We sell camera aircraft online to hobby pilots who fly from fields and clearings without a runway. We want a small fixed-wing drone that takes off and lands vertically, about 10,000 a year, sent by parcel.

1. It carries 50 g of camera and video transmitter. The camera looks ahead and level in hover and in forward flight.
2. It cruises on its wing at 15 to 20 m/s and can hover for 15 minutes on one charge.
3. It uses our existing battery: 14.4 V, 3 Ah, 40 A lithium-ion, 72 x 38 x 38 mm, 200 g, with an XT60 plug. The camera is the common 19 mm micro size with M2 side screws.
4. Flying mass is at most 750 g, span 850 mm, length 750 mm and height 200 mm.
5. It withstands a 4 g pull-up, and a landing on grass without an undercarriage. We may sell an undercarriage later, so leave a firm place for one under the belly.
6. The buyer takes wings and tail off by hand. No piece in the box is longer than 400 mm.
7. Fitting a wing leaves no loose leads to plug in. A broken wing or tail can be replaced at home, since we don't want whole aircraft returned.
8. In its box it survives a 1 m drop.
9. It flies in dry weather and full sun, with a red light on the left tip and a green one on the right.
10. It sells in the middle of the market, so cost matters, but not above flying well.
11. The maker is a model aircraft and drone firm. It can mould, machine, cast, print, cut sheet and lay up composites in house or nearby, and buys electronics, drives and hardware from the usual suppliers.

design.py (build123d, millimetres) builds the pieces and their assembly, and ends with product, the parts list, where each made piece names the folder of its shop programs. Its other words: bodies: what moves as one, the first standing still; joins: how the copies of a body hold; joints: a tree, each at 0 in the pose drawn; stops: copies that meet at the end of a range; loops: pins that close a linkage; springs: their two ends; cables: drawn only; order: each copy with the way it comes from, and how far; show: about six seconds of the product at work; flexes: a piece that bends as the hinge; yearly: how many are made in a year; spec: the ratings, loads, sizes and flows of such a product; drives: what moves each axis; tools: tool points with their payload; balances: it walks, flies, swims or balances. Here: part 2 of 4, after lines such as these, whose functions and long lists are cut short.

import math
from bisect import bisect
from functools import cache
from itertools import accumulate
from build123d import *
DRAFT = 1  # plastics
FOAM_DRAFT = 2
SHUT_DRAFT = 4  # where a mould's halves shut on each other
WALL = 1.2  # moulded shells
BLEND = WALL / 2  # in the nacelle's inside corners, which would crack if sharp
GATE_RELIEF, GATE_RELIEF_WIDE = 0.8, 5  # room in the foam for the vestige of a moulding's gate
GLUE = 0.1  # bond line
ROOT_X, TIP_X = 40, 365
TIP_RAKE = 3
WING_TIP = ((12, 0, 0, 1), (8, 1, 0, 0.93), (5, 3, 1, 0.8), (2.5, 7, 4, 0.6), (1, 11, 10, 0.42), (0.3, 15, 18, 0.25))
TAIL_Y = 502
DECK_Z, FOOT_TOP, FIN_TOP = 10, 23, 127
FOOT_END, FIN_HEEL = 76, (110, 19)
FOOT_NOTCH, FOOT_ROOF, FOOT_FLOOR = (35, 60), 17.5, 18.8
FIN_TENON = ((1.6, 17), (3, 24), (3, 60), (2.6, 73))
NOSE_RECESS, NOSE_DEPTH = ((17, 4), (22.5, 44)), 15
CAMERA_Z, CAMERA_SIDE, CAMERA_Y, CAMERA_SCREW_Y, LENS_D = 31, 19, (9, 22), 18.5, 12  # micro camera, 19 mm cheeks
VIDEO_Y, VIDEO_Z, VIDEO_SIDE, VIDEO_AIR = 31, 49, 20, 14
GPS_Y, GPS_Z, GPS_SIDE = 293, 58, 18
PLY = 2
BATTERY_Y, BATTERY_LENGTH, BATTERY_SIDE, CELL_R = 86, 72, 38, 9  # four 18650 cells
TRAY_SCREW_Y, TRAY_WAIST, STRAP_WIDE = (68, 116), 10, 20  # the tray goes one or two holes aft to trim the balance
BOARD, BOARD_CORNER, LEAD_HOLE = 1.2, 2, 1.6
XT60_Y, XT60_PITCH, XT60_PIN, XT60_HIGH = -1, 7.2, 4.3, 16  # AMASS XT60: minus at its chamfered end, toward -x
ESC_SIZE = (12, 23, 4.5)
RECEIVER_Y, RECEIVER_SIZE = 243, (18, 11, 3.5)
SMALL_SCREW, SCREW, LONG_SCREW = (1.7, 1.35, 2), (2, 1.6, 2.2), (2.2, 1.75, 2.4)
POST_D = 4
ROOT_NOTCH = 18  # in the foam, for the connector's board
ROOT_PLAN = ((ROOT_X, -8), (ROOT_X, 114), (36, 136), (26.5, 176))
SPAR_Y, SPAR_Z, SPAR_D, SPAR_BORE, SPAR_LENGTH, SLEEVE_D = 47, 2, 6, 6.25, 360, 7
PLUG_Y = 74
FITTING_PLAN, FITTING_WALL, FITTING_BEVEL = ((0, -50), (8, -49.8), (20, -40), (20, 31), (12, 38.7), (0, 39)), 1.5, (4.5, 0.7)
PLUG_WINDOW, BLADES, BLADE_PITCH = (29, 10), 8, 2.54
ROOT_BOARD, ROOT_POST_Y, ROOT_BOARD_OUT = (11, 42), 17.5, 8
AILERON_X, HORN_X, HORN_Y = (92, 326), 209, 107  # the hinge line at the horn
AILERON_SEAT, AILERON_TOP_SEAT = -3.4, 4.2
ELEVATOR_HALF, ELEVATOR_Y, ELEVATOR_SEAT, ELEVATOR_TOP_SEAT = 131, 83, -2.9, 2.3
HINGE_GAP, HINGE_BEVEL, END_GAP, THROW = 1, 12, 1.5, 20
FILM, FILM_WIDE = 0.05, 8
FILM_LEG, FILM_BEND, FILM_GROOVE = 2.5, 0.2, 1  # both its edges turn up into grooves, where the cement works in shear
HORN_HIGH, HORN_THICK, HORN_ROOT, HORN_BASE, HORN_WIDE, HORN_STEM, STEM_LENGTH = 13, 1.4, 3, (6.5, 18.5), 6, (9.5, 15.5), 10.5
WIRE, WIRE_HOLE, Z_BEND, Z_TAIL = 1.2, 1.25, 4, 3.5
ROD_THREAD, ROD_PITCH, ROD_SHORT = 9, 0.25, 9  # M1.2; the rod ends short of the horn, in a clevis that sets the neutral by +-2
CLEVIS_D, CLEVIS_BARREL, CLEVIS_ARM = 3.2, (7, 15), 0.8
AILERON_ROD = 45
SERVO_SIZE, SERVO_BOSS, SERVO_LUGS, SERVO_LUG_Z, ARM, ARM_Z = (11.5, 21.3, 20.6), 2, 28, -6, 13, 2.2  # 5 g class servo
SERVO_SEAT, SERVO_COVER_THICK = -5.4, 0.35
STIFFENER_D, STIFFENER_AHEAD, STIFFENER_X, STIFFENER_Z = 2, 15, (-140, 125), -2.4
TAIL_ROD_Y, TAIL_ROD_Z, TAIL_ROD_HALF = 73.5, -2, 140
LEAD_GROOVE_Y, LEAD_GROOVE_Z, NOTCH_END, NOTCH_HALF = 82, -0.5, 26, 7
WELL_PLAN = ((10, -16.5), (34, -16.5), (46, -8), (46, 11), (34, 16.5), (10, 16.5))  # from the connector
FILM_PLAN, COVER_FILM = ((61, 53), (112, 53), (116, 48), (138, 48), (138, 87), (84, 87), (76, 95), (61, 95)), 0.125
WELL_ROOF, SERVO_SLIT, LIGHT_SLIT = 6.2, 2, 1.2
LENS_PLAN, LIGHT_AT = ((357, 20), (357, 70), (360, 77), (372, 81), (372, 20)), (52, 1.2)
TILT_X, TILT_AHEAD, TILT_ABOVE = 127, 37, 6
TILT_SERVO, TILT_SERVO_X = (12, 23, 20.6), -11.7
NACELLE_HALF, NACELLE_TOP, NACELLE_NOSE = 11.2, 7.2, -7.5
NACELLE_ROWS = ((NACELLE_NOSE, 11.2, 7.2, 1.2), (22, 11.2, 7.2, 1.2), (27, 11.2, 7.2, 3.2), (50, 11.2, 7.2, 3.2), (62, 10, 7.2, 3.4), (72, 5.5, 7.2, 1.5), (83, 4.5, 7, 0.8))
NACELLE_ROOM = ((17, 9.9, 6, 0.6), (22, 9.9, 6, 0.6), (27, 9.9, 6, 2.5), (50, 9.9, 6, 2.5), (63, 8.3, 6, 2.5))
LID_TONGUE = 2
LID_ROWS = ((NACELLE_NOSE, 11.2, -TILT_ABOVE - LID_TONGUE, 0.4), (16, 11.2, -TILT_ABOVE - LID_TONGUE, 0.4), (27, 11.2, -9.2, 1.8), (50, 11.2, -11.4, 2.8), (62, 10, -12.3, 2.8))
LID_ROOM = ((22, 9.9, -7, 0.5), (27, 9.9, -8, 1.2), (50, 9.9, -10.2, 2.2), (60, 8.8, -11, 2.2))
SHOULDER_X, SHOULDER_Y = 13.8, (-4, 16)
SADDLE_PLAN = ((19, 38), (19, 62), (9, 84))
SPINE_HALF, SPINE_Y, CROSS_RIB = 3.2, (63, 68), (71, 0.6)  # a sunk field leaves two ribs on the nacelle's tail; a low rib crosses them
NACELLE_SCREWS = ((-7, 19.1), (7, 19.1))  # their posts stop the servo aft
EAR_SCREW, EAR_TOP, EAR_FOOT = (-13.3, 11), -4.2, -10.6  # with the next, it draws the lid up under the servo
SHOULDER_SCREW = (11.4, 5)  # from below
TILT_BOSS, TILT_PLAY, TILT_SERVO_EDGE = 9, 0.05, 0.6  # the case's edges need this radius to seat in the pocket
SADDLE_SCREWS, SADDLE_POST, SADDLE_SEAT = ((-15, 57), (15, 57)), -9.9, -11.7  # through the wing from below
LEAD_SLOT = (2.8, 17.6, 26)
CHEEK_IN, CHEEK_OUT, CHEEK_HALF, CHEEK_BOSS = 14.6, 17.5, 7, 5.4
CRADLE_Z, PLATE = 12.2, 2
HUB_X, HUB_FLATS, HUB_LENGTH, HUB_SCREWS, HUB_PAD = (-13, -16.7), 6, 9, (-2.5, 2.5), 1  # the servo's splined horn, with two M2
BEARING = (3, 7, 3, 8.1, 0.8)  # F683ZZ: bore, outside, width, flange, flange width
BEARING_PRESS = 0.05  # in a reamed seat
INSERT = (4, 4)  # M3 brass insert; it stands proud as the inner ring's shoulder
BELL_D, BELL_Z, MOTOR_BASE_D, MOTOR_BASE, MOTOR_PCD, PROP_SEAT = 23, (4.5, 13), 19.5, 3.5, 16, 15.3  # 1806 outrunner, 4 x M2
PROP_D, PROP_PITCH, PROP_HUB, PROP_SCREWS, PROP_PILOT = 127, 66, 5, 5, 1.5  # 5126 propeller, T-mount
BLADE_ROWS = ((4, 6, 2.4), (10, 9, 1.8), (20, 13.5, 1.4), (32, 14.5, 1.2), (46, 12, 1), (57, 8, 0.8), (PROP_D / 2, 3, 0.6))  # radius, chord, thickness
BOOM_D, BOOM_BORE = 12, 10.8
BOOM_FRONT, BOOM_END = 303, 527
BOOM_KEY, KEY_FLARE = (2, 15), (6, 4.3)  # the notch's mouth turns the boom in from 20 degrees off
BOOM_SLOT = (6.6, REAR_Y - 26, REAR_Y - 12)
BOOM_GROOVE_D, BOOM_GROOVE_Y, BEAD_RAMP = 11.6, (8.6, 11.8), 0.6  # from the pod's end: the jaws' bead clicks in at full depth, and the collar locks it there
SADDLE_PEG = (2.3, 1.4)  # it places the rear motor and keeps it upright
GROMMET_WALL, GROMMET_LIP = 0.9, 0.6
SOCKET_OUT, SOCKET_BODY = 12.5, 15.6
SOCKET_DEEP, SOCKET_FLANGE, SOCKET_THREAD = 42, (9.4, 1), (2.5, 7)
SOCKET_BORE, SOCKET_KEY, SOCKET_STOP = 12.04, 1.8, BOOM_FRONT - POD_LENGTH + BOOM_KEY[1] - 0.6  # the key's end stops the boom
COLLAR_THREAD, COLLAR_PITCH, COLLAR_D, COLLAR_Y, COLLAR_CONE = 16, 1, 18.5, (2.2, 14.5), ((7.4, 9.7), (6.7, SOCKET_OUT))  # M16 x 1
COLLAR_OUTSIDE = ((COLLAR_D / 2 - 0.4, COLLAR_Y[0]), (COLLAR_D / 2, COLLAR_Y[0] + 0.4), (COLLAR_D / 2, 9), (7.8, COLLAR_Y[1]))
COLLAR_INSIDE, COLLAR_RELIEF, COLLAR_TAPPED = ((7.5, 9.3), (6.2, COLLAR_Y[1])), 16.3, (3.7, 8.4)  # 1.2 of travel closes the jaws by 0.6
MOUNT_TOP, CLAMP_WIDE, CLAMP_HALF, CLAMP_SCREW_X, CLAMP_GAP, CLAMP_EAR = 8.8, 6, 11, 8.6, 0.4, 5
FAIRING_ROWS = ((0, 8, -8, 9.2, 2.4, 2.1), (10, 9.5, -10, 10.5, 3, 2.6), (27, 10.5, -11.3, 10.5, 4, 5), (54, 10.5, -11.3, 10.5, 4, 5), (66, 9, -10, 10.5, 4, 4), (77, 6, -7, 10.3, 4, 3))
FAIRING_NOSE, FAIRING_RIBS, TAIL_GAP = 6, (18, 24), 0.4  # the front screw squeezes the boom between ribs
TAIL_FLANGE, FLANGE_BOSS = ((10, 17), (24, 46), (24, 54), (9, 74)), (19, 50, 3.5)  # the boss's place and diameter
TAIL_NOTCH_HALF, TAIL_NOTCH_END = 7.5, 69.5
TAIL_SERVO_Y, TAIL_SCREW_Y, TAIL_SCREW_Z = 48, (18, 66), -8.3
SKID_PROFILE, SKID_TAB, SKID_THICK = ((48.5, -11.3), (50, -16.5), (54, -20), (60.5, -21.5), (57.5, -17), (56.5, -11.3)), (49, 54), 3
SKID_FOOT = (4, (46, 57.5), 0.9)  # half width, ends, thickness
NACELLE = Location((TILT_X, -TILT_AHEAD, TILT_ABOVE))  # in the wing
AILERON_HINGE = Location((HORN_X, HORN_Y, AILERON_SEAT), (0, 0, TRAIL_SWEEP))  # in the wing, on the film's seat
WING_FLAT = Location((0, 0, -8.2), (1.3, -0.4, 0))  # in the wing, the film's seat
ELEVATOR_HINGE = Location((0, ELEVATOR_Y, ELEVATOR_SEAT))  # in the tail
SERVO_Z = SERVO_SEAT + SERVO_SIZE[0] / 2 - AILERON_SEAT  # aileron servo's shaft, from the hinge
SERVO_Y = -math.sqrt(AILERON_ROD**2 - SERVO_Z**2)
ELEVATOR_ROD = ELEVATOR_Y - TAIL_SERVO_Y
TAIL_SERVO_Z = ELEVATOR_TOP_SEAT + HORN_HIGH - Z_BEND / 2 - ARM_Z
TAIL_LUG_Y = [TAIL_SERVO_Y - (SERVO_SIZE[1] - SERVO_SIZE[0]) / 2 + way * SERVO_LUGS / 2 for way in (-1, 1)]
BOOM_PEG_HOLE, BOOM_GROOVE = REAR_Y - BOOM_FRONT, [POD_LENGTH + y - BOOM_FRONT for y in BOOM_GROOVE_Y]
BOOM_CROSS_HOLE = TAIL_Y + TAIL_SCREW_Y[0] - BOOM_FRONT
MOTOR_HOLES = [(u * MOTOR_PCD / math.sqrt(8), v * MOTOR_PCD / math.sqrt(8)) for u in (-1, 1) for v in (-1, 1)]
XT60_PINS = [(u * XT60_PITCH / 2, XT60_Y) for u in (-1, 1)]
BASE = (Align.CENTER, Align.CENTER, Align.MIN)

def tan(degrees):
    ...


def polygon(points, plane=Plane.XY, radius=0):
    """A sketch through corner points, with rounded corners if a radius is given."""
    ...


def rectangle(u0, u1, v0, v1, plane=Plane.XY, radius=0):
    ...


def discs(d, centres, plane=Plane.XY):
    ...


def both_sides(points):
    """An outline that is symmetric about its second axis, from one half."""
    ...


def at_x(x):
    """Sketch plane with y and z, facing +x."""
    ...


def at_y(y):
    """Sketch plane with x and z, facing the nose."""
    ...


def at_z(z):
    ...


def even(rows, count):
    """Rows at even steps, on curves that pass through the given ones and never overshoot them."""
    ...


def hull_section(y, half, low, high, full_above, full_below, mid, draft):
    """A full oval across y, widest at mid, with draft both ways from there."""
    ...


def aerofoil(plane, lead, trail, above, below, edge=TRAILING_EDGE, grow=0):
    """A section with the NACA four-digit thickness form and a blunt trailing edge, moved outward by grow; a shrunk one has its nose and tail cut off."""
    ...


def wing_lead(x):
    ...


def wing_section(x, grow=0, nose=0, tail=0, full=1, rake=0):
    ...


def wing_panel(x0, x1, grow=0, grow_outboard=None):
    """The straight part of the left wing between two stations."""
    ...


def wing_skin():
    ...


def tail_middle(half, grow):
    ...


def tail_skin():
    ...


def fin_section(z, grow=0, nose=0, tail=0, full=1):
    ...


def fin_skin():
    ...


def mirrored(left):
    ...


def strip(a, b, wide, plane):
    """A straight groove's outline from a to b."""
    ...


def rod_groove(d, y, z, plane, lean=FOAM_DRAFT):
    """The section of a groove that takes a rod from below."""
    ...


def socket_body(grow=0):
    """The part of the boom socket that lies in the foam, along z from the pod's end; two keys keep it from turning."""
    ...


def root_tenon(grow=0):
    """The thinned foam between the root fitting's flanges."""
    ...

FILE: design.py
# ---------------------------------------------------------------- wing and control surfaces


def surface_space(hinge, x0, x1, way):
    """Behind a hinge line from x0 to x1: the cut-out in the fixed part (way -1), or the moving surface (way 1)."""
    edge, end = way * HINGE_GAP / 2, (END_GAP if way > 0 else 0)
    with BuildPart() as space:
        extrude(polygon([(edge, -5), (edge, 0.5), (edge + way * 15 * tan(HINGE_BEVEL), 15.5), (70, 15.5), (70, -5)], Plane(hinge * Plane.YZ.location)), 180, both=True)
        extrude(rectangle(x0 + end, x1 - end, 40, 200, at_z(-6)), 22, taper=way * FOAM_DRAFT, mode=Mode.INTERSECT)
    return space.part


def hinge_groove(hinge, half, way):
    """For the hinge film's edge, in the fixed part (way -1) or the moving surface (way 1)."""
    near = FILM_WIDE / 2 - FILM
    with BuildPart() as groove:
        extrude(rectangle(2.5 - half, half - 2.5, way * near, way * (near + FILM_GROOVE), Plane(hinge).offset(FILM_LEG + 0.2)), -FILM_LEG - 3, taper=-0.6)
    return groove.part


def horn_seat(x, frame, up):
    """A flat for a horn's base or its retainer."""
    return rectangle(x - HORN_WIDE / 2 - 0.3, x + HORN_WIDE / 2 + 0.3, HORN_BASE[0] - 0.3, HORN_BASE[1] + GATE_RELIEF, Plane(frame).offset(up))


def horn_slot(x, frame):
    return rectangle(x - HORN_ROOT / 2 - GLUE, x + HORN_ROOT / 2 + GLUE, HORN_STEM[0] - GLUE, HORN_STEM[1] + GLUE, Plane(frame).offset(-0.5))


AILERON_HALF = (AILERON_X[1] - AILERON_X[0]) / 2
SERVO_BAY = AILERON_HINGE * Location((Z_BEND / 2, 0, 0))  # the arm stands beside the rod, which points at the horn
SERVO = SERVO_BAY * Location((ARM_Z, SERVO_Y, SERVO_Z), (0, -90, 0))
SERVO_COVER = (-5, 27, SERVO_Y - 14, SERVO_Y + 23)
LIGHT_LEAD = ((228, LEAD_GROOVE_Y), (LENS_PLAN[0][0] + 1, LIGHT_AT[0]))


def film_seat():
    with BuildSketch(Plane(WING_FLAT)) as seat:
        Polygon(*FILM_PLAN, align=None)
        offset(amount=0.5, kind=Kind.INTERSECTION)
    return seat.sketch


def wing_pockets():
    """What the lower mould half forms in the left wing."""
    thick, length, high = SERVO_SIZE
    hinge = Plane(SERVO_BAY)
    roof, y0 = hinge.offset(SERVO_Z + thick / 2), SERVO_Y - thick / 2
    with BuildPart() as space:
        extrude(rod_groove(SLEEVE_D + 2 * GLUE, SPAR_Y, SPAR_Z, at_x(ROOT_X)), SPAR_LENGTH / 2 + 3 - ROOT_X)
        extrude(rod_groove(STIFFENER_D + GLUE, -STIFFENER_AHEAD, STIFFENER_Z - AILERON_SEAT, Plane(AILERON_HINGE * at_x(STIFFENER_X[0] - 1).location)), STIFFENER_X[1] - STIFFENER_X[0] + 2)
        # servo, its lugs, and room for its arm
        extrude(rectangle(ARM_Z, ARM_Z + high + GLUE, y0 - GLUE, y0 + length + GLUE, roof), -16, taper=-FOAM_DRAFT)
        extrude(rectangle(ARM_Z - SERVO_LUG_Z - 1.4, ARM_Z - SERVO_LUG_Z + 0.2, y0 + length / 2 - 16.3, y0 + length / 2 + 16.3, roof), -16, taper=-FOAM_DRAFT)
        extrude(rectangle(-3, ARM_Z + 1, SERVO_Y - 7, SERVO_Y + 7, roof.offset(-1.5)), -16, taper=-FOAM_DRAFT)
        extrude(rectangle(ARM_Z, ARM_Z + high + 5, y0 + length - 1, y0 + length + 9, hinge.offset(SERVO_Z + 1)), -16, taper=-FOAM_DRAFT)
        front = PLUG_Y + FITTING_PLAN[0][1]
        extrude(rectangle(ROOT_X - 1, ROOT_X + FITTING_WALL + 0.5, front - GATE_RELIEF, front, at_z(SPAR_Z + GATE_RELIEF_WIDE / 2)), -12, taper=-SHUT_DRAFT)  # clears the root fitting's gate
        # grooves for the leads
        plane = at_z(LEAD_GROOVE_Z)
        extrude(polygon([(ROOT_X + u, PLUG_Y + v) for u, v in WELL_PLAN], at_z(WELL_ROOF)), -16, taper=-SHUT_DRAFT)
        extrude(polygon([(ROOT_X + 30, PLUG_Y - 6.5), (TILT_X - 12, PLUG_Y - 6.5), (TILT_X - 5.5, PLUG_Y - 13), (TILT_X - 5.5, NOTCH_END), (TILT_X + 5.5, NOTCH_END), (TILT_X + 5.5, PLUG_Y - 2), (TILT_X - 1, PLUG_Y + 4), (TILT_X - 1, LEAD_GROOVE_Y), (ROOT_X + 30, LEAD_GROOVE_Y)], plane), -10, taper=-FOAM_DRAFT)
        extrude(strip((ROOT_X + 30, LEAD_GROOVE_Y), (LIGHT_LEAD[0][0] + 1, LEAD_GROOVE_Y), SERVO_SLIT, plane), -10, taper=-FOAM_DRAFT)
        extrude(strip(*LIGHT_LEAD, LIGHT_SLIT, at_z(LIGHT_AT[1] + 1)), -10, taper=-FOAM_DRAFT)
        extrude(rectangle(TILT_X - 6.5, TILT_X + 6.5, NOTCH_END - 3, NOTCH_END + 12, at_z(4)), -14, taper=-SHUT_DRAFT)
    return space.part


def make_left_wing():
    with BuildPart() as wing:
        add(wing_skin())
        extrude(polygon([(10, -8), *[(x + GLUE, y) for x, y in ROOT_PLAN], (10, 176)]), 15, both=True, taper=-DRAFT, mode=Mode.SUBTRACT)
        with BuildPart(mode=Mode.SUBTRACT):  # the root fitting's place
            extrude(polygon([(ROOT_X + u + (0.2 if u else -5), PLUG_Y + v + math.copysign(0.2, v)) for u, v in FITTING_PLAN]), 20, both=True)
            add(root_tenon(-GLUE), mode=Mode.SUBTRACT)
        extrude(rectangle(ROOT_X, ROOT_X + ROOT_NOTCH, SPAR_Y + 3, PLUG_Y + ROOT_BOARD[1] / 2 + 1), 15, both=True, taper=-FOAM_DRAFT, mode=Mode.SUBTRACT)
        extrude(rectangle(TILT_X - NOTCH_HALF, TILT_X + NOTCH_HALF, 0, NOTCH_END), 15, both=True, taper=-FOAM_DRAFT, mode=Mode.SUBTRACT)
        extrude(discs(POST_D + 1.4, SADDLE_SCREWS, Plane(NACELLE).offset(-TILT_ABOVE)), 15, both=True, taper=-DRAFT, mode=Mode.SUBTRACT)
        extrude(polygon(LENS_PLAN), 8, both=True, taper=-DRAFT, mode=Mode.SUBTRACT)
        add(surface_space(AILERON_HINGE, *AILERON_X, -1), mode=Mode.SUBTRACT)
        extrude(rectangle(-AILERON_HALF + 1, AILERON_HALF - 1, -FILM_WIDE / 2 - FILM_GROOVE / 2, 0, Plane(AILERON_HINGE)), -4, mode=Mode.SUBTRACT)
        extrude(rectangle(*SERVO_COVER, Plane(SERVO_BAY).offset(SERVO_SEAT - AILERON_SEAT)), -3, mode=Mode.SUBTRACT)
        extrude(film_seat(), -2, taper=-FOAM_DRAFT, mode=Mode.SUBTRACT)
        add(hinge_groove(AILERON_HINGE, AILERON_HALF, -1), mode=Mode.SUBTRACT)
        add(wing_pockets(), mode=Mode.SUBTRACT)
    return wing.part


def make_right_wing():
    return mirrored(make_left_wing())


def make_left_aileron():
    with BuildPart() as aileron:
        add(wing_skin())
        add(surface_space(AILERON_HINGE, *AILERON_X, 1), mode=Mode.INTERSECT)
        extrude(rectangle(-AILERON_HALF - 5, AILERON_HALF + 5, 0, FILM_WIDE / 2 + FILM_GROOVE / 2, Plane(AILERON_HINGE)), -4, mode=Mode.SUBTRACT)
        add(hinge_groove(AILERON_HINGE, AILERON_HALF, 1), mode=Mode.SUBTRACT)
        extrude(horn_seat(0, AILERON_HINGE, 0), -4, mode=Mode.SUBTRACT)
        extrude(horn_seat(0, AILERON_HINGE, AILERON_TOP_SEAT - AILERON_SEAT), 5, taper=-FOAM_DRAFT, mode=Mode.SUBTRACT)
        extrude(horn_slot(0, AILERON_HINGE), 12, taper=-0.6, mode=Mode.SUBTRACT)
    return aileron.part


def make_right_aileron():
    return mirrored(make_left_aileron())


def hinge_film(half):
    """A shallow channel along x."""
    with BuildPart() as film:
        with BuildSketch(Plane.YZ):
            with Locations((0, FILM_LEG)):
                RectangleRounded(FILM_WIDE, 2 * FILM_LEG, FILM_BEND + FILM)
                RectangleRounded(FILM_WIDE - 2 * FILM, 2 * (FILM_LEG - FILM), FILM_BEND, mode=Mode.SUBTRACT)
            Rectangle(2 * FILM_WIDE, 2 * FILM_LEG, mode=Mode.INTERSECT)
        extrude(amount=half, both=True)
    return film.part


def make_aileron_hinge():
    return hinge_film(AILERON_HALF - 3)


def make_elevator_hinge():
    return hinge_film(ELEVATOR_HALF - 3)


def make_wing_film():
    """It covers the plugs and leads, and bears no load. Turned over, it serves the right wing too."""
    with BuildPart() as film:
        extrude(polygon(FILM_PLAN, radius=2), COVER_FILM)
    return film.part


def make_servo_cover():
    """A flat lid under the aileron servo."""
    _, x1, y0, y1 = SERVO_COVER
    with BuildPart() as cover:
        extrude(rectangle(-(x1 - ARM_Z - 1) / 2 + 0.3, (x1 - ARM_Z - 1) / 2 - 0.3, y0 - SERVO_Y + 0.3, y1 - SERVO_Y - 0.3, radius=2), SERVO_COVER_THICK)
    return cover.part


def make_horn():
    """Its hole lies under the hinge line; the stem rises through the foam."""
    with BuildPart() as horn:
        with BuildSketch(Plane.YZ):
            Polygon((HORN_BASE[0] + 0.5, -0.5), (-1.6, -HORN_HIGH + 1.5), (1.3, -HORN_HIGH - 1.7), (HORN_BASE[1] - 0.5, -0.5), align=None)
            Polygon((HORN_STEM[0], -0.5), (HORN_STEM[1], -0.5), (HORN_STEM[1], STEM_LENGTH - 1), (HORN_STEM[1] - 1, STEM_LENGTH), (HORN_STEM[0] + 1, STEM_LENGTH), (HORN_STEM[0], STEM_LENGTH - 1), align=None)
            with Locations((0, -HORN_HIGH)):
                Circle(2.3)
                Circle(WIRE_HOLE / 2, mode=Mode.SUBTRACT)
        extrude(amount=HORN_ROOT / 2, both=True)
        section = [(HORN_ROOT / 2, STEM_LENGTH), (HORN_ROOT / 2, -1), (HORN_THICK / 2, 3 - HORN_HIGH), (HORN_THICK / 2, -HORN_HIGH - 3)]
        extrude(polygon(both_sides(section), Plane.XZ), 25, both=True, mode=Mode.INTERSECT)
        extrude(rectangle(*HORN_BASE, -1, 0, Plane.YZ), HORN_WIDE / 2, both=True)
    return horn.part


def make_horn_retainer():
    with BuildPart() as retainer:
        extrude(rectangle(-HORN_WIDE / 2, HORN_WIDE / 2, *HORN_BASE, radius=1), 1)
        extrude(horn_slot(0, Location()), 2, mode=Mode.SUBTRACT)
    return retainer.part


def pushrod(length):
    """Wire along y, from a Z-bend in the servo's arm to the clevis."""
    with BuildPart() as rod:
        with BuildLine() as path:
            FilletPolyline((Z_BEND, -Z_TAIL, 0), (Z_BEND, 0, 0), (0, 0, 0), (0, length - ROD_SHORT, 0), radius=WIRE)
        sweep(discs(WIRE, [(Z_BEND, 0)], at_y(-Z_TAIL)), path.wire())
    return rod.part


def make_aileron_rod():
    return pushrod(AILERON_ROD)


def make_elevator_rod():
    return pushrod(ELEVATOR_ROD)


def lens_room(grow=0):
    (_, *foot), (_, *top) = WING_TIP[1], WING_TIP[3]
    return Solid.make_loft([wing_section(LENS_PLAN[0][0], grow - WALL, *foot), wing_section(TIP_X - 2.2 + grow, grow - WALL, *top, TIP_RAKE)], ruled=True)


def make_left_tip_lens():
    with BuildPart() as lens:
        add(wing_skin())
        extrude(polygon([(u + 0.15, v - 0.1) for u, v in LENS_PLAN]), 10, both=True, mode=Mode.INTERSECT)
        add(lens_room(), mode=Mode.SUBTRACT)
    return lens.part


def make_right_tip_lens():
    return mirrored(make_left_tip_lens())


# ---------------------------------------------------------------- nacelle


def beam(rows, grow=0, past=0):
    """A chamfered, drafted channel from the wing's chord plane up or down through rows; a room reaches past that plane."""
    sections = []
    for y, half, z, corner in rows:
        way = math.copysign(1, z + TILT_ABOVE)
        lean = tan(DRAFT) * (abs(z + TILT_ABOVE) - corner)
        half, z = half + grow, z + way * grow
        sections.append(polygon(both_sides([(half + past * tan(DRAFT), -TILT_ABOVE - way * past), (half - lean, z - way * corner), (half - lean - corner, z)]), at_y(y)))
    return Solid.make_loft([s.face().outer_wire() for s in sections], ruled=True)


def wing_at_nacelle(grow):
    return NACELLE.inverse() * wing_panel(TILT_X - 24, TILT_X + 24, grow)


def saddle_flange(way):
    with BuildPart() as flange:
        add(wing_at_nacelle(GLUE + WALL))
        extrude(polygon(both_sides(SADDLE_PLAN), at_z(-TILT_ABOVE + way * 0.02)), way * 16, taper=DRAFT, mode=Mode.INTERSECT)
    return flange.part


def servo_pocket(grow=0):
    thick, length, high = TILT_SERVO
    play = TILT_PLAY + grow
    return rectangle(TILT_SERVO_X + SERVO_BOSS - play, TILT_SERVO_X + high + play, -thick / 2 - play, length - thick / 2 + 0.5, at_z(thick / 2 + grow))


def shoulder_pocket(grow=0):
    return rectangle(10.45 - grow, SHOULDER_X - 1.4 + grow, SHOULDER_SCREW[1] + 2.5 - grow, SHOULDER_Y[1] - 1.4 + grow, at_z(NACELLE_TOP - 2.2 + grow))


def nacelle_ear():
    with BuildSketch(at_z(-TILT_ABOVE)) as ear:
        with Locations(EAR_SCREW):
            Circle(POST_D / 2 + 0.2)
            Rectangle(3, POST_D + 0.4, align=(Align.MIN, Align.CENTER))
    return ear.sketch


def nacelle_hollow():
    """The room for the speed controller, the servo's pocket and the core of the shoulder, with round corners."""
    deep, servo_end = NACELLE_TOP + TILT_ABOVE, NACELLE_ROOM[0][0]
    with BuildPart() as hollow:
        with BuildPart() as room:
            add(beam(NACELLE_ROOM, past=1))
            fillet([e for e in room.edges() if e.center().Z > -TILT_ABOVE and e.center().Y > servo_end + WALL], BLEND)
        for outline in (servo_pocket(), shoulder_pocket()):
            with BuildPart() as pocket:
                extrude(outline, -deep, taper=-0.6)
                fillet([e for e in pocket.edges() if e.center().Z > -TILT_ABOVE and e.center().Y < servo_end], BLEND)
    return hollow.part


def make_left_nacelle():
    deep = NACELLE_TOP + TILT_ABOVE
    with BuildPart() as nacelle:
        add(beam(NACELLE_ROWS))
        extrude(rectangle(9, SHOULDER_X, *SHOULDER_Y, at_z(-TILT_ABOVE)), deep - 1, taper=DRAFT)
        front = [(NACELLE_NOSE - 1, -TILT_ABOVE), (NACELLE_NOSE, -TILT_ABOVE), (NACELLE_NOSE + 0.2, NACELLE_TOP - 1.2), (NACELLE_NOSE + 1.4, NACELLE_TOP), (NACELLE_NOSE - 1, NACELLE_TOP)]
        extrude(polygon(front, Plane.YZ), 15, both=True, mode=Mode.SUBTRACT)
        extrude(nacelle_ear(), EAR_TOP + TILT_ABOVE)
        field = [(SPINE_Y[0], NACELLE_TOP), (SPINE_Y[0], NACELLE_TOP + 1), (90, NACELLE_TOP + 1), (90, 4.5), (SPINE_Y[1], 4.5)]
        extrude(polygon(field, Plane.YZ), SPINE_HALF, both=True, mode=Mode.SUBTRACT)
        add(saddle_flange(1))
        with BuildPart():
            add(wing_at_nacelle(GLUE + WALL + CROSS_RIB[1]))
            extrude(rectangle(-13.5, 13.5, CROSS_RIB[0], CROSS_RIB[0] + WALL), NACELLE_TOP, taper=DRAFT, mode=Mode.INTERSECT)
        add(wing_at_nacelle(GLUE), mode=Mode.SUBTRACT)
        add(nacelle_hollow(), mode=Mode.SUBTRACT)
        extrude(rod_groove(TILT_BOSS + 2 * TILT_PLAY, 0, 0, at_x(-NACELLE_HALF - 1)), 4, mode=Mode.SUBTRACT)  # for the servo's gear boss
        extrude(discs(INSERT[0], [(0, 0)], at_x(SHOULDER_X)), -6, mode=Mode.SUBTRACT)
        with BuildPart():  # posts for the lid's rear screws
            extrude(discs(POST_D, SADDLE_SCREWS, at_z(SADDLE_POST)), 16, taper=-0.6)
            add(wing_at_nacelle(GLUE + WALL / 2), mode=Mode.INTERSECT)
        # Blends where the arm meets the saddle and the shoulder, and at the feet of the posts
        saddle = [(side * NACELLE_HALF, TILT_AHEAD + wing_lead(TILT_X + side * NACELLE_HALF), -2) for side in (-1, 1)]
        shoulder = [(NACELLE_HALF, y, 0) for y in SHOULDER_Y]
        posts = [(x, y, TILT_ABOVE / 2) for x, y in SADDLE_SCREWS]
        fillet([nacelle.edges().sort_by_distance(at)[0] for at in saddle + shoulder], BLEND)
        fillet([nacelle.edges().filter_by(lambda e: e.is_closed).sort_by_distance(at)[0] for at in posts], BLEND - GLUE)
        extrude(discs(SMALL_SCREW[1], SADDLE_SCREWS, at_z(SADDLE_POST)), 6, mode=Mode.SUBTRACT)
        extrude(discs(SMALL_SCREW[2], NACELLE_SCREWS, at_z(NACELLE_TOP)), -2, mode=Mode.SUBTRACT)
        extrude(discs(SMALL_SCREW[2], [EAR_SCREW], at_z(EAR_TOP)), -2, mode=Mode.SUBTRACT)
        extrude(discs(SMALL_SCREW[1], [SHOULDER_SCREW], at_z(-TILT_ABOVE)), 5, mode=Mode.SUBTRACT)
    return nacelle.part


def make_right_nacelle():
    return mirrored(make_left_nacelle())


def make_left_nacelle_lid():
    with BuildPart() as lid:
        add(beam(LID_ROWS))
        extrude(rectangle(9, SHOULDER_X, *SHOULDER_Y, at_z(-TILT_ABOVE)), -LID_TONGUE)
        extrude(nacelle_ear(), -LID_TONGUE)
        extrude(discs(POST_D, [EAR_SCREW], at_z(-TILT_ABOVE)), EAR_FOOT + TILT_ABOVE, taper=DRAFT)
        extrude(discs(SMALL_SCREW[1], [EAR_SCREW], at_z(-TILT_ABOVE)), EAR_FOOT + TILT_ABOVE, mode=Mode.SUBTRACT)
        extrude(discs(SMALL_SCREW[2], [SHOULDER_SCREW], at_z(-TILT_ABOVE)), -LID_TONGUE, mode=Mode.SUBTRACT)
        with BuildSketch(at_x(0.1 - NACELLE_HALF)):  # a bed that closes the slot round the servo's gear boss
            with Locations((0, -TILT_ABOVE)):
                Rectangle(TILT_BOSS - 0.2, 3, align=(Align.CENTER, Align.MIN))
            Circle(TILT_BOSS / 2 + TILT_PLAY, mode=Mode.SUBTRACT)
        extrude(amount=WALL)
        add(saddle_flange(-1))
        add(wing_at_nacelle(GLUE), mode=Mode.SUBTRACT)
        add(beam(LID_ROOM, past=1), mode=Mode.SUBTRACT)
        roof = NACELLE_TOP - WALL
        extrude(discs(POST_D, NACELLE_SCREWS, at_z(-TILT_ABOVE - 0.5)), roof + TILT_ABOVE + 0.5, taper=0.6)
        extrude(discs(SMALL_SCREW[1], NACELLE_SCREWS, at_z(roof)), -7, mode=Mode.SUBTRACT)
        extrude(discs(POST_D + 1, SADDLE_SCREWS, at_z(SADDLE_SEAT)), SADDLE_POST - SADDLE_SEAT)
        extrude(discs(SMALL_SCREW[2], SADDLE_SCREWS, at_z(SADDLE_SEAT)), 3, mode=Mode.SUBTRACT)
        extrude(discs(POST_D - 0.4, SADDLE_SCREWS, at_z(SADDLE_SEAT)), -2, mode=Mode.SUBTRACT)
        extrude(rectangle(-LEAD_SLOT[0], LEAD_SLOT[0], *LEAD_SLOT[1:], at_z(-TILT_ABOVE), 1), -5, mode=Mode.SUBTRACT)
    return lid.part


def make_right_nacelle_lid():
    return mirrored(make_left_nacelle_lid())


def cheek_window():
    return polygon(both_sides([(4, 5.8), (5.3, CRADLE_Z - 0.6)]), Plane.YZ, 1.5)


def make_cradle():
    """Turned end for end, it serves the right side too."""
    top = CRADLE_Z + PLATE
    with BuildPart() as cradle:
        with BuildSketch(Plane.YZ):
            Circle(CHEEK_BOSS)
            Polygon((CHEEK_BOSS, 0), (CHEEK_HALF, CRADLE_Z), (CHEEK_HALF, top), (-CHEEK_HALF, top), (-CHEEK_HALF, CRADLE_Z), (-CHEEK_BOSS, 0), align=None)
        extrude(amount=CHEEK_OUT, both=True)
        extrude(rectangle(-CHEEK_IN, CHEEK_IN, -12, 12, at_z(CRADLE_Z)), -20, taper=-0.6, mode=Mode.SUBTRACT)
        extrude(discs(MOTOR_BASE_D + 1, [(0, 0)], at_z(CRADLE_Z)), PLATE)
        extrude(cheek_window(), CHEEK_OUT, both=True, mode=Mode.SUBTRACT)
        extrude(discs(SCREW[2], MOTOR_HOLES, at_z(CRADLE_Z)), PLATE, mode=Mode.SUBTRACT)
        extrude(discs(6, [(0, 0)], at_z(CRADLE_Z)), PLATE, mode=Mode.SUBTRACT)
        # the channel that drops over the servo's horn, and the bearing's seat
        flat = HUB_FLATS / 2 + 0.03
        extrude(discs(2 * CHEEK_BOSS - 0.4, [(0, 0)], at_x(-CHEEK_OUT)), -HUB_PAD)
        extrude(polygon(both_sides([(flat + 0.5, -6), (flat, -3.6), (flat, HUB_LENGTH / 2)]), at_x(HUB_X[1])), 3, mode=Mode.SUBTRACT)
        extrude(discs(SCREW[2], [(0, z) for z in HUB_SCREWS], at_x(HUB_X[1])), -3, mode=Mode.SUBTRACT)
        extrude(discs(BEARING[1] - BEARING_PRESS, [(0, 0)], at_x(CHEEK_OUT)), -4, mode=Mode.SUBTRACT)
        extrude(discs(BEARING[3] + 0.2, [(0, 0)], at_x(CHEEK_OUT)), -BEARING[4], mode=Mode.SUBTRACT)
    return cradle.part


# ---------------------------------------------------------------- boom and tail


def make_boom():
    """Along x from its front end, z up."""
    wide, y0, y1 = BOOM_SLOT
    with BuildPart() as boom:
        with BuildSketch(Plane.YZ):
            Circle(BOOM_D / 2)
            Circle(BOOM_BORE / 2, mode=Mode.SUBTRACT)
        extrude(amount=BOOM_END - BOOM_FRONT)
        with BuildSketch():
            SlotOverall(2 * BOOM_KEY[1], BOOM_KEY[0])
            Polygon((0, -KEY_FLARE[0] / 2), (KEY_FLARE[1], -BOOM_KEY[0] / 2), (KEY_FLARE[1], BOOM_KEY[0] / 2), (0, KEY_FLARE[0] / 2), align=None)
            with Locations(((y0 + y1) / 2 - BOOM_FRONT, 0)):
                SlotOverall(y1 - y0, wide)
        extrude(amount=BOOM_D, mode=Mode.SUBTRACT)
        extrude(discs(LONG_SCREW[2], [(BOOM_CROSS_HOLE, 0)]), BOOM_D, both=True, mode=Mode.SUBTRACT)
        extrude(discs(LONG_SCREW[2], [(BOOM_PEG_HOLE, 0)]), BOOM_D, mode=Mode.SUBTRACT)
        revolve(rectangle(*BOOM_GROOVE, BOOM_GROOVE_D / 2, BOOM_D), Axis.X, mode=Mode.SUBTRACT)
    return boom.part


def socket_core():
    """The socket's bore behind the boom's stop, with the key."""
    deep = -SOCKET_DEEP - SOCKET_STOP - 1
    with BuildPart() as core:
        extrude(discs(SOCKET_BORE + 0.16, [(0, 0)], at_z(SOCKET_STOP)), deep, taper=-0.6)
        extrude(rectangle(-SOCKET_KEY / 2, SOCKET_KEY / 2, -SOCKET_BODY / 2, 0.2 - BOOM_BORE / 2, at_z(SOCKET_STOP)), deep, taper=0.6, mode=Mode.SUBTRACT)
    return core.part


def collet_slots():
    with BuildPart() as slots:
        with BuildSketch(at_z(2)):
            Rectangle(1.2, 20)
            Rectangle(20, 1.2)
        extrude(amount=SOCKET_OUT, taper=-DRAFT)
    return slots.part


def socket_seat():
    """The turned bore's outline, from its mouth over the bead to the key's end."""
    bore, bead, (inner, outer) = SOCKET_BORE / 2, (BOOM_GROOVE_D + SOCKET_BORE - BOOM_D) / 2, BOOM_GROOVE_Y
    return [(bore + 0.3, SOCKET_OUT), (bore, outer), (bead, outer - BEAD_RAMP), (bead, inner + BEAD_RAMP), (bore, inner), (bore, SOCKET_STOP)]


def make_boom_socket():
    """A slotted collet, along z from the pod's end."""
    thread, (rim, flange) = COLLAR_THREAD / 2, SOCKET_FLANGE
    with BuildPart() as socket:
        add(socket_body())
        revolve(polygon([(0, 0), (rim, 0), (rim, flange), (thread, flange), (thread, SOCKET_THREAD[1]), (COLLAR_CONE[0][0], SOCKET_THREAD[1] + 0.6), *COLLAR_CONE, (0, SOCKET_OUT)], Plane.XZ))
        revolve(polygon([(0, SOCKET_OUT), *socket_seat(), (0, SOCKET_STOP)], Plane.XZ), mode=Mode.SUBTRACT)
        add(socket_core(), mode=Mode.SUBTRACT)
        add(collet_slots(), mode=Mode.SUBTRACT)
    return socket.part


def make_collar():
    thread, (start, end) = COLLAR_THREAD / 2, COLLAR_TAPPED
    with BuildPart() as collar:
        inside = [*COLLAR_INSIDE[::-1], (thread - COLLAR_PITCH / 2, end), (thread, end), (thread, start), (COLLAR_RELIEF / 2, start), (COLLAR_RELIEF / 2, COLLAR_Y[0])]
        revolve(polygon([*COLLAR_OUTSIDE, *inside], Plane.XZ))
    return collar.part


CLAMP_SCREWS = [(-CLAMP_SCREW_X, 0), (CLAMP_SCREW_X, 0)]


def make_motor_saddle():
    with BuildPart() as saddle:
        extrude(discs(2 * CLAMP_HALF + 0.6, [(0, 0)], at_z(MOUNT_TOP - PLATE)), PLATE)
        extrude(rectangle(-CLAMP_HALF, CLAMP_HALF, -CLAMP_WIDE / 2, CLAMP_WIDE / 2, at_z(MOUNT_TOP - PLATE), 2), CLAMP_GAP + PLATE - MOUNT_TOP, taper=DRAFT)
        extrude(discs(BOOM_D, [(0, 0)], Plane.XZ), 15, both=True, mode=Mode.SUBTRACT)
        extrude(discs(SADDLE_PEG[0], [(0, 0)], at_z(BOOM_D / 2 + 0.1)), -SADDLE_PEG[1] - 0.1, taper=DRAFT)
        extrude(discs(SCREW[1], CLAMP_SCREWS), MOUNT_TOP - 1, mode=Mode.SUBTRACT)
        extrude(discs(SCREW[2], MOTOR_HOLES, at_z(MOUNT_TOP)), -PLATE, mode=Mode.SUBTRACT)
    return saddle.part


def make_saddle_cap():
    with BuildPart() as cap:
        with BuildSketch(Plane.XZ):
            Circle(BOOM_D / 2 + 1.5)
            Rectangle(2 * CLAMP_HALF, 2 * CLAMP_EAR)
            Circle(BOOM_D / 2, mode=Mode.SUBTRACT)
        extrude(amount=CLAMP_WIDE, both=True)
        extrude(rectangle(-CLAMP_HALF + 0.1, CLAMP_HALF - 0.1, -CLAMP_WIDE / 2, CLAMP_WIDE / 2, at_z(-CLAMP_GAP), 2), -9, taper=DRAFT, mode=Mode.INTERSECT)
        extrude(discs(SCREW[2], CLAMP_SCREWS), -9, mode=Mode.SUBTRACT)
    return cap.part


@cache
def fairing(grow=0):
    return Solid.make_loft([hull_section(y, w + grow, low - grow, high + grow, a, b, 0, DRAFT) for y, w, low, high, a, b in even(FAIRING_ROWS, 12)])


def fairing_room(grow=0):
    with BuildPart() as room:
        add(fairing(grow - WALL))
        extrude(rectangle(-15, 15, FAIRING_NOSE - grow, FAIRING_ROWS[-1][0] - 1.5 + grow), 12, both=True, taper=DRAFT, mode=Mode.INTERSECT)
        split(bisect_by=at_z(DECK_Z - WALL + grow), keep=Keep.BOTTOM)
    return room.part

def tail_fitting(way):
    """The half of the fairing above or below the tailplane, with its glue flange and its half of the boom's seat."""
    with BuildPart() as fitting:
        add(tail_middle(30, GLUE + WALL))
        extrude(polygon(both_sides(TAIL_FLANGE)), 8, both=True, taper=DRAFT, mode=Mode.INTERSECT)
        add(fairing())
        extrude(rectangle(-40, 40, 0.1, FAIRING_ROWS[-1][0] - 0.1, at_z(way * TAIL_GAP / 2)), way * 15, taper=DRAFT, mode=Mode.INTERSECT)
        add(tail_middle(32, GLUE), mode=Mode.SUBTRACT)
        with BuildPart(mode=Mode.SUBTRACT):
            add(fairing_room())
            for y in FAIRING_RIBS:
                extrude(rectangle(-15, 15, y - WALL / 2, y + WALL / 2), way * 12, taper=-0.6, mode=Mode.SUBTRACT)
            extrude(discs(6.4, TAIL_SCREWS[:1]), way * 12, taper=-0.6, mode=Mode.SUBTRACT)
        extrude(discs(BOOM_D, [(0, 0)], Plane.XZ), TAIL_Y - BOOM_END - 0.3, mode=Mode.SUBTRACT)
    return fitting.part


TAIL_SCREWS = [(0, y) for y in TAIL_SCREW_Y]


def make_upper_tail_fitting():
    with BuildPart() as fitting:
        add(tail_fitting(1))
        split(bisect_by=at_z(DECK_Z), keep=Keep.BOTTOM)
        x, y, d = FLANGE_BOSS
        extrude(discs(d, [(-x, y), (x, y)], at_z(5)), 1.2, taper=DRAFT)
        extrude(discs(5, TAIL_SCREWS[1:]), DECK_Z - 0.5, taper=-DRAFT)
        extrude(discs(LONG_SCREW[2], TAIL_SCREWS), DECK_Z, mode=Mode.SUBTRACT)
        half = SERVO_SIZE[0] / 2 + 0.15
        extrude(rectangle(-half, half, TAIL_LUG_Y[0] - 2.2, TAIL_LUG_Y[1] + 2.2, at_z(DECK_Z - 3), 0.8), 4, mode=Mode.SUBTRACT)
    return fitting.part


def make_lower_tail_fitting():
    lugs, seat = [(0, y) for y in TAIL_LUG_Y], TAIL_SERVO_Z + SERVO_LUG_Z
    with BuildPart() as fitting:
        add(tail_fitting(-1))
        extrude(discs(5, TAIL_SCREWS[1:]), -7, taper=-DRAFT)
        extrude(discs(6.4, TAIL_SCREWS[1:], at_z(-6.5)), -2.7)
        extrude(discs(3.5, lugs, at_z(seat)), -seat - 10.4, taper=-0.6)
        extrude(discs(SMALL_SCREW[1], lugs, at_z(seat)), -6, mode=Mode.SUBTRACT)
        extrude(discs(LONG_SCREW[2], TAIL_SCREWS), -12, mode=Mode.SUBTRACT)
        extrude(discs(4.6, TAIL_SCREWS, at_z(TAIL_SCREW_Z)), -5, mode=Mode.SUBTRACT)
        extrude(rectangle(-SKID_THICK / 2 - GLUE, SKID_THICK / 2 + GLUE, SKID_TAB[0] - GLUE, SKID_TAB[1] + GLUE, at_z(-9)), -4, mode=Mode.SUBTRACT)
    return fitting.part


def make_skid():
    root = SKID_PROFILE[0][1]
    with BuildPart() as skid:
        with BuildSketch(Plane.YZ):
            with BuildLine():
                Spline(*SKID_PROFILE[:4])
                ThreePointArc(*SKID_PROFILE[3:])
                Polyline(SKID_PROFILE[-1], (SKID_TAB[1], root), (SKID_TAB[1], root + 1.4), (SKID_TAB[0], root + 1.4), (SKID_TAB[0], root), SKID_PROFILE[0])
            make_face()
            fillet(vertices().sort_by(Axis.X)[-1], 0.5)
        extrude(amount=SKID_THICK / 2, both=True)
        half, ends, thick = SKID_FOOT
        extrude(rectangle(*ends, root - thick, root, Plane.YZ), half, both=True, taper=0.6)
    return skid.part


def tail_rod_groove():
    with BuildPart() as groove:
        extrude(rod_groove(STIFFENER_D + GLUE, TAIL_ROD_Y, TAIL_ROD_Z, Plane.YZ), TAIL_ROD_HALF + 1, both=True)
    return groove.part


def make_tailplane():
    with BuildPart() as tail:
        add(tail_skin())
        add(surface_space(ELEVATOR_HINGE, -ELEVATOR_HALF, ELEVATOR_HALF, -1), mode=Mode.SUBTRACT)
        extrude(rectangle(1 - ELEVATOR_HALF, ELEVATOR_HALF - 1, -FILM_WIDE / 2 - FILM_GROOVE / 2, 0, Plane(ELEVATOR_HINGE)), -3, mode=Mode.SUBTRACT)
        extrude(rectangle(-TAIL_NOTCH_HALF, TAIL_NOTCH_HALF, 0, TAIL_NOTCH_END), 8, both=True, taper=-FOAM_DRAFT, mode=Mode.SUBTRACT)
        add(tail_rod_groove(), mode=Mode.SUBTRACT)
        add(hinge_groove(ELEVATOR_HINGE, ELEVATOR_HALF, -1), mode=Mode.SUBTRACT)
    return tail.part


ELEVATOR_HORN_X = -ARM


def make_elevator():
    with BuildPart() as elevator:
        add(tail_skin())
        add(surface_space(ELEVATOR_HINGE, -ELEVATOR_HALF, ELEVATOR_HALF, 1), mode=Mode.INTERSECT)
        extrude(rectangle(-ELEVATOR_HALF, ELEVATOR_HALF, 0, FILM_WIDE / 2 + FILM_GROOVE / 2, Plane(ELEVATOR_HINGE)), -3, mode=Mode.SUBTRACT)
        add(hinge_groove(ELEVATOR_HINGE, ELEVATOR_HALF, 1), mode=Mode.SUBTRACT)
        extrude(horn_seat(ELEVATOR_HORN_X, ELEVATOR_HINGE, ELEVATOR_TOP_SEAT - ELEVATOR_SEAT), 3, mode=Mode.SUBTRACT)
        extrude(horn_seat(ELEVATOR_HORN_X, ELEVATOR_HINGE, -ELEVATOR_TOP_SEAT - ELEVATOR_SEAT), -3, mode=Mode.SUBTRACT)
        extrude(horn_slot(ELEVATOR_HORN_X, ELEVATOR_HINGE), 8, taper=-0.6, mode=Mode.SUBTRACT)
    return elevator.part


def foot_room(grow=0):
    with BuildPart() as room:
        add(Solid.make_loft([fin_section(z, 0, 2.5 - 2 * grow, 0, full + grow / 5) for z, full in ((DECK_Z - 1, 0.84), (FOOT_ROOF + grow, 0.72))], ruled=True))
        extrude(rectangle(-10, 10, 0, FOOT_END - 1.3 + grow, at_z(DECK_Z - 1)), 12, taper=DRAFT, mode=Mode.INTERSECT)
    return room.part


def make_fin_foot():
    with BuildPart() as foot:
        add(Solid.make_loft([fin_section(DECK_Z, 0.55), fin_section(FOOT_TOP, 0.05)], ruled=True))
        extrude(rectangle(-10, 10, 0, FOOT_END, at_z(DECK_Z - 1)), 16, taper=DRAFT, mode=Mode.INTERSECT)
        add(foot_room(), mode=Mode.SUBTRACT)
        extrude(discs(4.6, TAIL_SCREWS, at_z(DECK_Z)), FOOT_ROOF - DECK_Z + 0.5, taper=-DRAFT)
        extrude(discs(LONG_SCREW[1], TAIL_SCREWS, at_z(DECK_Z)), FOOT_ROOF - DECK_Z + 0.2, mode=Mode.SUBTRACT)
        extrude(rectangle(-10, 10, *FOOT_NOTCH, at_z(FOOT_ROOF)), -9, taper=-3, mode=Mode.SUBTRACT)
        extrude(polygon(both_sides(FIN_TENON), at_z(FOOT_FLOOR)), 5, taper=-DRAFT, mode=Mode.SUBTRACT)
    return foot.part


def make_fin():
    with BuildPart() as fin:
        add(fin_skin())
        below = [(-10, 0), (150, 0), (150, FIN_HEEL[1] + 10), FIN_HEEL, (FOOT_END + GLUE, DECK_Z + 0.5), (FOOT_END + GLUE, FOOT_TOP), (-10, FOOT_TOP)]
        extrude(polygon(below, Plane.YZ), 8, both=True, taper=-DRAFT, mode=Mode.SUBTRACT)
        tenon = [(u - GLUE, v + (GLUE if v < FOOT_END / 2 else -GLUE)) for u, v in FIN_TENON]
        extrude(polygon(both_sides(tenon), at_z(FOOT_FLOOR + GLUE)), FOOT_TOP - FOOT_FLOOR + 0.4)
    return fin.part


# ---------------------------------------------------------------- bought parts


def tube(outer, inner, length):
    with BuildPart() as piece:
        Cylinder(outer / 2, length)
        if inner:
            Cylinder(inner / 2, length, mode=Mode.SUBTRACT)
        chamfer(piece.edges().filter_by(GeomType.CIRCLE).sort_by(SortBy.RADIUS)[-2:], 0.3)
    return piece.part


SLEEVE_X = (ROOT_X + FITTING_WALL + GLUE, SPAR_LENGTH / 2 + 2)


def make_spar():
    return tube(SPAR_D, 4, SPAR_LENGTH)


def make_spar_sleeve():
    return tube(SLEEVE_D, SPAR_D + 0.1, SLEEVE_X[1] - SLEEVE_X[0])


def make_wing_stiffener():
    return tube(STIFFENER_D, 0, STIFFENER_X[1] - STIFFENER_X[0])


def make_tail_stiffener():
    return tube(STIFFENER_D, 0, 2 * TAIL_ROD_HALF)


def servo_case(size, boss, lugs, edge=0):
    """The shaft stands along z, from the top of the gear boss."""
    thick, length, high = size
    middle = (length - thick) / 2
    with BuildPart() as case:
        extrude(rectangle(-thick / 2, thick / 2, -thick / 2, length - thick / 2, at_z(-high), 0.8), high - SERVO_BOSS)
        if edge:
            fillet(case.edges().filter_by(Plane.XY), edge)
        extrude(discs(boss, [(0, 0)]), -SERVO_BOSS)
        if lugs:
            extrude(discs(5, [(0, 5.5)]), -SERVO_BOSS)
            extrude(rectangle(-thick / 2, thick / 2, middle - lugs / 2 - 2, middle + lugs / 2 + 2, at_z(SERVO_LUG_Z), 0.8), 1.2)
            extrude(discs(2, [(0, middle - lugs / 2), (0, middle + lugs / 2)], at_z(SERVO_LUG_Z)), 1.2, mode=Mode.SUBTRACT)
        extrude(discs(4, [(0, 0)]), -5, mode=Mode.SUBTRACT)
    return case.part


def make_grommet():
    """As it lies in the boom's slot, along x; its lips follow the tube."""
    wide, y0, y1 = BOOM_SLOT
    with BuildPart() as grommet:
        for grow, r0, r1 in ((0, BOOM_BORE / 2, BOOM_D / 2), (GROMMET_LIP, BOOM_D / 2, BOOM_D / 2 + GROMMET_LIP), (GROMMET_LIP / 2, BOOM_BORE / 2 - GROMMET_LIP, BOOM_BORE / 2)):
            with BuildPart():
                with BuildSketch():
                    SlotOverall(y1 - y0 + 2 * grow, wide + 2 * grow)
                    SlotOverall(y1 - y0 - 2 * GROMMET_WALL, wide - 2 * GROMMET_WALL, mode=Mode.SUBTRACT)
                extrude(amount=BOOM_D)
                revolve(rectangle(-10, 10, r0, r1), Axis.X, mode=Mode.INTERSECT)
    return grommet.part


def make_servo():
    return servo_case(SERVO_SIZE, 11, SERVO_LUGS)


def make_servo_arm():
    with BuildPart() as arm:
        extrude(discs(3.94, [(0, 0)], at_z(-4.95)), 6)
        extrude(discs(6, [(0, 0)], at_z(0.1)), ARM_Z + HORN_THICK / 2 - 0.1)
        extrude(polygon(both_sides([(2.8, 0), (1.9, ARM)]), at_z(ARM_Z)), HORN_THICK / 2, both=True)
        extrude(discs(3.8, [(0, ARM)], at_z(ARM_Z)), HORN_THICK / 2, both=True)
        extrude(discs(WIRE_HOLE, [(0, ARM), (0, ARM - 3), (0, ARM - 6)], at_z(ARM_Z)), 2, both=True, mode=Mode.SUBTRACT)
        extrude(discs(3.4, [(0, 0)], at_z(ARM_Z)), 1.7)
    return arm.part


def make_clevis():
    """About its pin, the barrel toward -y; one arm springs open to go over the horn."""
    (near, far), gap = CLEVIS_BARREL, HORN_THICK / 2 + 0.1
    with BuildPart() as clevis:
        with BuildSketch(Plane.YZ), Locations((-near / 2, 0)):
            SlotCenterToCenter(near, CLEVIS_D - 0.4)
        extrude(amount=gap + CLEVIS_ARM, both=True)
        extrude(rectangle(-gap, gap, 1.5 - near, 3), 2, both=True, mode=Mode.SUBTRACT)
        extrude(discs(WIRE, [(0, 0)], Plane.YZ), gap, both=True)
        extrude(discs(CLEVIS_D, [(0, 0)], at_y(-near)), far - near, taper=2)
        extrude(discs(WIRE, [(0, 0)], at_y(0.5 - near)), far, mode=Mode.SUBTRACT)
    return clevis.part


def make_tilt_servo():
    return servo_case(TILT_SERVO, TILT_BOSS, 0, TILT_SERVO_EDGE)


def make_tilt_hub():
    z0, z1 = (TILT_SERVO_X - x for x in HUB_X)
    with BuildPart() as hub:
        extrude(discs(3.94, [(0, 0)], at_z(-4.95)), 7)
        extrude(discs(5.5, [(0, 0)], at_z(0.1)), 2)
        extrude(rectangle(-HUB_LENGTH / 2, HUB_LENGTH / 2, -HUB_FLATS / 2, HUB_FLATS / 2, at_z(z0), 0.8), z1 - z0)
        extrude(discs(2, [(x, 0) for x in HUB_SCREWS], at_z(z1)), z0 - z1, mode=Mode.SUBTRACT)
    return hub.part


def make_bearing_outer():
    _, outside, wide, flange, lip = BEARING
    with BuildPart() as ring:
        revolve(polygon([(2.2, 0.3), (2.95, 0.3), (2.95, 0), (outside / 2, 0), (outside / 2, wide - lip), (flange / 2, wide - lip), (flange / 2, wide), (2.95, wide), (2.95, wide - 0.3), (2.2, wide - 0.3)], Plane.XZ))
    return ring.part


def make_bearing_inner():
    with BuildPart() as ring:
        revolve(rectangle(BEARING[0] / 2, 2.15, 0, BEARING[2], Plane.XZ))
    return ring.part


def make_motor_stator():
    with BuildPart() as stator:
        revolve(polygon([(1.03, 0), (MOTOR_BASE_D / 2, 0), (MOTOR_BASE_D / 2, MOTOR_BASE), (3.6, MOTOR_BASE), (3.6, 11), (1.03, 11)], Plane.XZ))
        with BuildSketch(at_z(5)):
            with PolarLocations(6, 12):
                Rectangle(5, 1)
            with PolarLocations(8.6, 12):
                Rectangle(0.7, 3.4)
        extrude(amount=5)
        extrude(discs(2, MOTOR_HOLES), MOTOR_BASE, mode=Mode.SUBTRACT)
        with BuildSketch():
            with PolarLocations(MOTOR_BASE_D / 2 + 1, 2):
                Circle(3.5)
        extrude(amount=MOTOR_BASE, mode=Mode.SUBTRACT)
    return stator.part


def make_motor_winding():
    with BuildPart() as winding:
        with BuildSketch(at_z(4.2)):
            with PolarLocations(6, 12):
                RectangleRounded(4.2, 2.3, 0.6)
        extrude(amount=6.8)
        revolve(rectangle(3.62, 4.6, 4.2, 4.9, Plane.XZ))
        with BuildSketch(at_z(5)):
            with PolarLocations(6, 12):
                Rectangle(5, 1)
        extrude(amount=5, mode=Mode.SUBTRACT)
    return winding.part


def make_motor_bell():
    r, (low, high) = BELL_D / 2, BELL_Z
    with BuildPart() as bell:
        revolve(polygon([(0, 0.3), (1, 0.3), (1, 11.05), (2.2, 11.05), (2.2, 11.5), (9.3, 11.5), (9.3, low), (r, low), (r, 9.8), (r - 0.2, 10), (r, 10.2), (r, high - 1), (r - 1, high), (4.6, high + 0.4), (4.6, PROP_SEAT), (PROP_PILOT / 2, PROP_SEAT), (PROP_PILOT / 2, PROP_SEAT + 4), (0, PROP_SEAT + 4)], Plane.XZ))
        with BuildSketch(at_z(11.3)):
            with PolarLocations(0, 6):
                Polygon((5.2, -1.7), (8.6, -3.5), (9.2, 0), (8.6, 3.5), (5.2, 1.7), align=None)
        extrude(amount=3, mode=Mode.SUBTRACT)
        extrude(discs(2, PROP_HOLES, at_z(PROP_SEAT)), -3.6, mode=Mode.SUBTRACT)
    return bell.part


PROP_HOLES = [(-PROP_SCREWS / 2, 0), (PROP_SCREWS / 2, 0)]


def propeller(hand):
    """hand 1 lifts when it turns anticlockwise, seen from above."""
    with BuildPart() as prop:
        for turn in (0, 180):
            sections = []
            for r, chord, thick in BLADE_ROWS:
                angle = min(math.degrees(math.atan(PROP_PITCH / (2 * math.pi * r))), 24)
                plane = Plane((r, 0, PROP_HUB / 2 + r / 50), x_dir=(0, -hand, -tan(angle)), z_dir=(1, 0, 0))
                high, low = (0.75 * thick, 0.25 * thick)[::-hand]
                sections.append(aerofoil(plane, -0.45 * chord, 0.55 * chord, high, low, 0.3).rotate(Axis.Z, turn))
            add(Solid.make_loft(sections))
        Cylinder(5.2, PROP_HUB, align=BASE)
        extrude(discs(SCREW[2], PROP_HOLES), PROP_HUB, mode=Mode.SUBTRACT)
        extrude(discs(PROP_PILOT + 0.05, [(0, 0)]), PROP_HUB, mode=Mode.SUBTRACT)
    return prop.part


def make_propeller_ccw():
    return propeller(1)


def make_propeller_cw():
    return propeller(-1)


def module(size, chip):
    """A small board module that is taped down by its flat back, with its largest part on top."""
    with BuildPart() as piece:
        Box(*size[:2], size[2] - chip[2], align=BASE)
        fillet(piece.edges().filter_by(Axis.Z), 1)
        with Locations((0, 0, size[2] - chip[2])):
            Box(*chip, align=BASE)
    return piece.part


def make_speed_controller():
    return module(ESC_SIZE, (10, 16, 1))


def make_receiver():
    return module(RECEIVER_SIZE, (8, 8, 1.5))


def make_video_transmitter():
    return module((VIDEO_SIDE, VIDEO_SIDE, 5), (15, 15, 2.5))


def make_satellite_receiver():
    return module((GPS_SIDE, GPS_SIDE, 6), (15, 15, 3))


def make_tip_light():
    return module((3.4, 10, 3.2), (2.8, 8, 2.2))


def make_camera():
    """Along z toward the nose, from the recess's floor."""
    half, rear, front = CAMERA_SIDE / 2, *(NOSE_DEPTH - y for y in CAMERA_Y[::-1])
    with BuildPart() as camera:
        extrude(rectangle(-half, half, -half, half, at_z(rear), 2), front - rear)
        revolve(polygon([(0, front), (LENS_D / 2, front), (LENS_D / 2, 13.5), (LENS_D / 2 - 1, 14), (4.2, 13.2), (2.4, 13.8), (0, 14)], Plane.XZ))
        for side in (-1, 1):
            extrude(discs(2, [(0, NOSE_DEPTH - CAMERA_SCREW_Y)], at_x(side * half)), -side * 3.5, mode=Mode.SUBTRACT)
    return camera.part


def make_battery():
    half = BATTERY_SIDE / 2
    with BuildPart() as battery:
        extrude(rectangle(-half, half, 0, BATTERY_SIDE, Plane.XZ, CELL_R), BATTERY_LENGTH / 2, both=True)
        fillet(battery.edges().filter_by(Plane.XZ), 1.5)
    return battery.part


def make_battery_strap():
    half = BATTERY_SIDE / 2
    with BuildPart() as strap:
        extrude(rectangle(-half - 1, half + 1, -PLY - 1, BATTERY_SIDE + 1, Plane.XZ, CELL_R + 1), STRAP_WIDE / 2, both=True)
        extrude(rectangle(-half, half, -PLY, BATTERY_SIDE, Plane.XZ, CELL_R), STRAP_WIDE / 2, both=True, mode=Mode.SUBTRACT)
    return strap.part


def xt60_outline(inset, z):
    u, v = 7.8 - inset, 4 - inset
    return polygon([(u, -v), (u, v), (2.6 - u, v), (-u, v - 2.6), (-u, 2.6 - v), (2.6 - u, -v)], at_z(z))


def make_supply_socket():
    with BuildPart() as socket:
        extrude(xt60_outline(0, 0), XT60_HIGH)
        extrude(xt60_outline(0.9, XT60_HIGH), -7.5, mode=Mode.SUBTRACT)
        extrude(discs(XT60_PIN, [(x, 0) for x, _ in XT60_PINS]), -BOARD - 1)
    return socket.part


def make_battery_plug():
    with BuildPart() as plug:
        extrude(xt60_outline(0, 0), 8)
        extrude(xt60_outline(0.89, 0), -7)
    return plug.part


def make_wing_plug():
    """The shroud of the blade connector, from the board's face."""
    with BuildPart() as plug:
        Box(8.6, 25, ROOT_BOARD_OUT - 0.5, align=BASE)
        extrude(rectangle(-3.2, 3.2, -11.7, 11.7, at_z(2)), 7, mode=Mode.SUBTRACT)
    return plug.part


def make_wing_blades():
    with BuildPart() as blades:
        Box(4.4, BLADES * BLADE_PITCH, 0.3, align=BASE)
        with GridLocations(0, BLADE_PITCH, 1, BLADES):
            Box(4.4, 0.7, 5, align=BASE)
    return blades.part


def make_pod_receptacle():
    high = 2 * ROOT_BOARD_OUT - 2.5
    with BuildPart() as receptacle:
        Box(6, 23, high, align=BASE)
        chamfer(receptacle.edges().group_by(Axis.Z)[-1], 0.4)
        with Locations((0, 0, high - 5.5)), GridLocations(0, BLADE_PITCH, 1, BLADES):
            Box(4.8, 0.7, 6, align=BASE, mode=Mode.SUBTRACT)
    return receptacle.part


def screw(d, length, head, high, pointed):
    """A pan-head screw with a cross recess."""
    tip = [(0, -length), (0.1 * d, -length), (d / 2, 0.8 * d - length)] if pointed else [(0, -length), (0.38 * d, -length), (d / 2, 0.12 * d - length)]
    with BuildPart() as piece:
        revolve(polygon([*tip, (d / 2, 0), (head / 2, 0), (head / 2, high / 2), (0.32 * head, high), (0, high)], Plane.XZ))
        with BuildSketch(at_z(high)):
            Rectangle(0.55 * head, 0.14 * head)
            Rectangle(0.14 * head, 0.55 * head)
        extrude(amount=-0.6 * high, mode=Mode.SUBTRACT)
    return piece.part


def make_board_screw():
    return screw(1.7, 6, 3.2, 1.4, True)


def make_rail_screw():
    return screw(2, 6, 3.8, 1.66, True)


def make_clamp_screw():
    return screw(2, 12, 3.8, 1.66, True)


def make_tail_screw():
    return screw(2.2, 25, 4.2, 1.83, True)


def make_motor_screw():
    return screw(2, 5, 4, 1.6, False)


def make_camera_screw():
    return screw(2, 4, 4, 1.6, False)


def make_pivot_screw():
    return screw(3, 8, 5.6, 2.4, False)
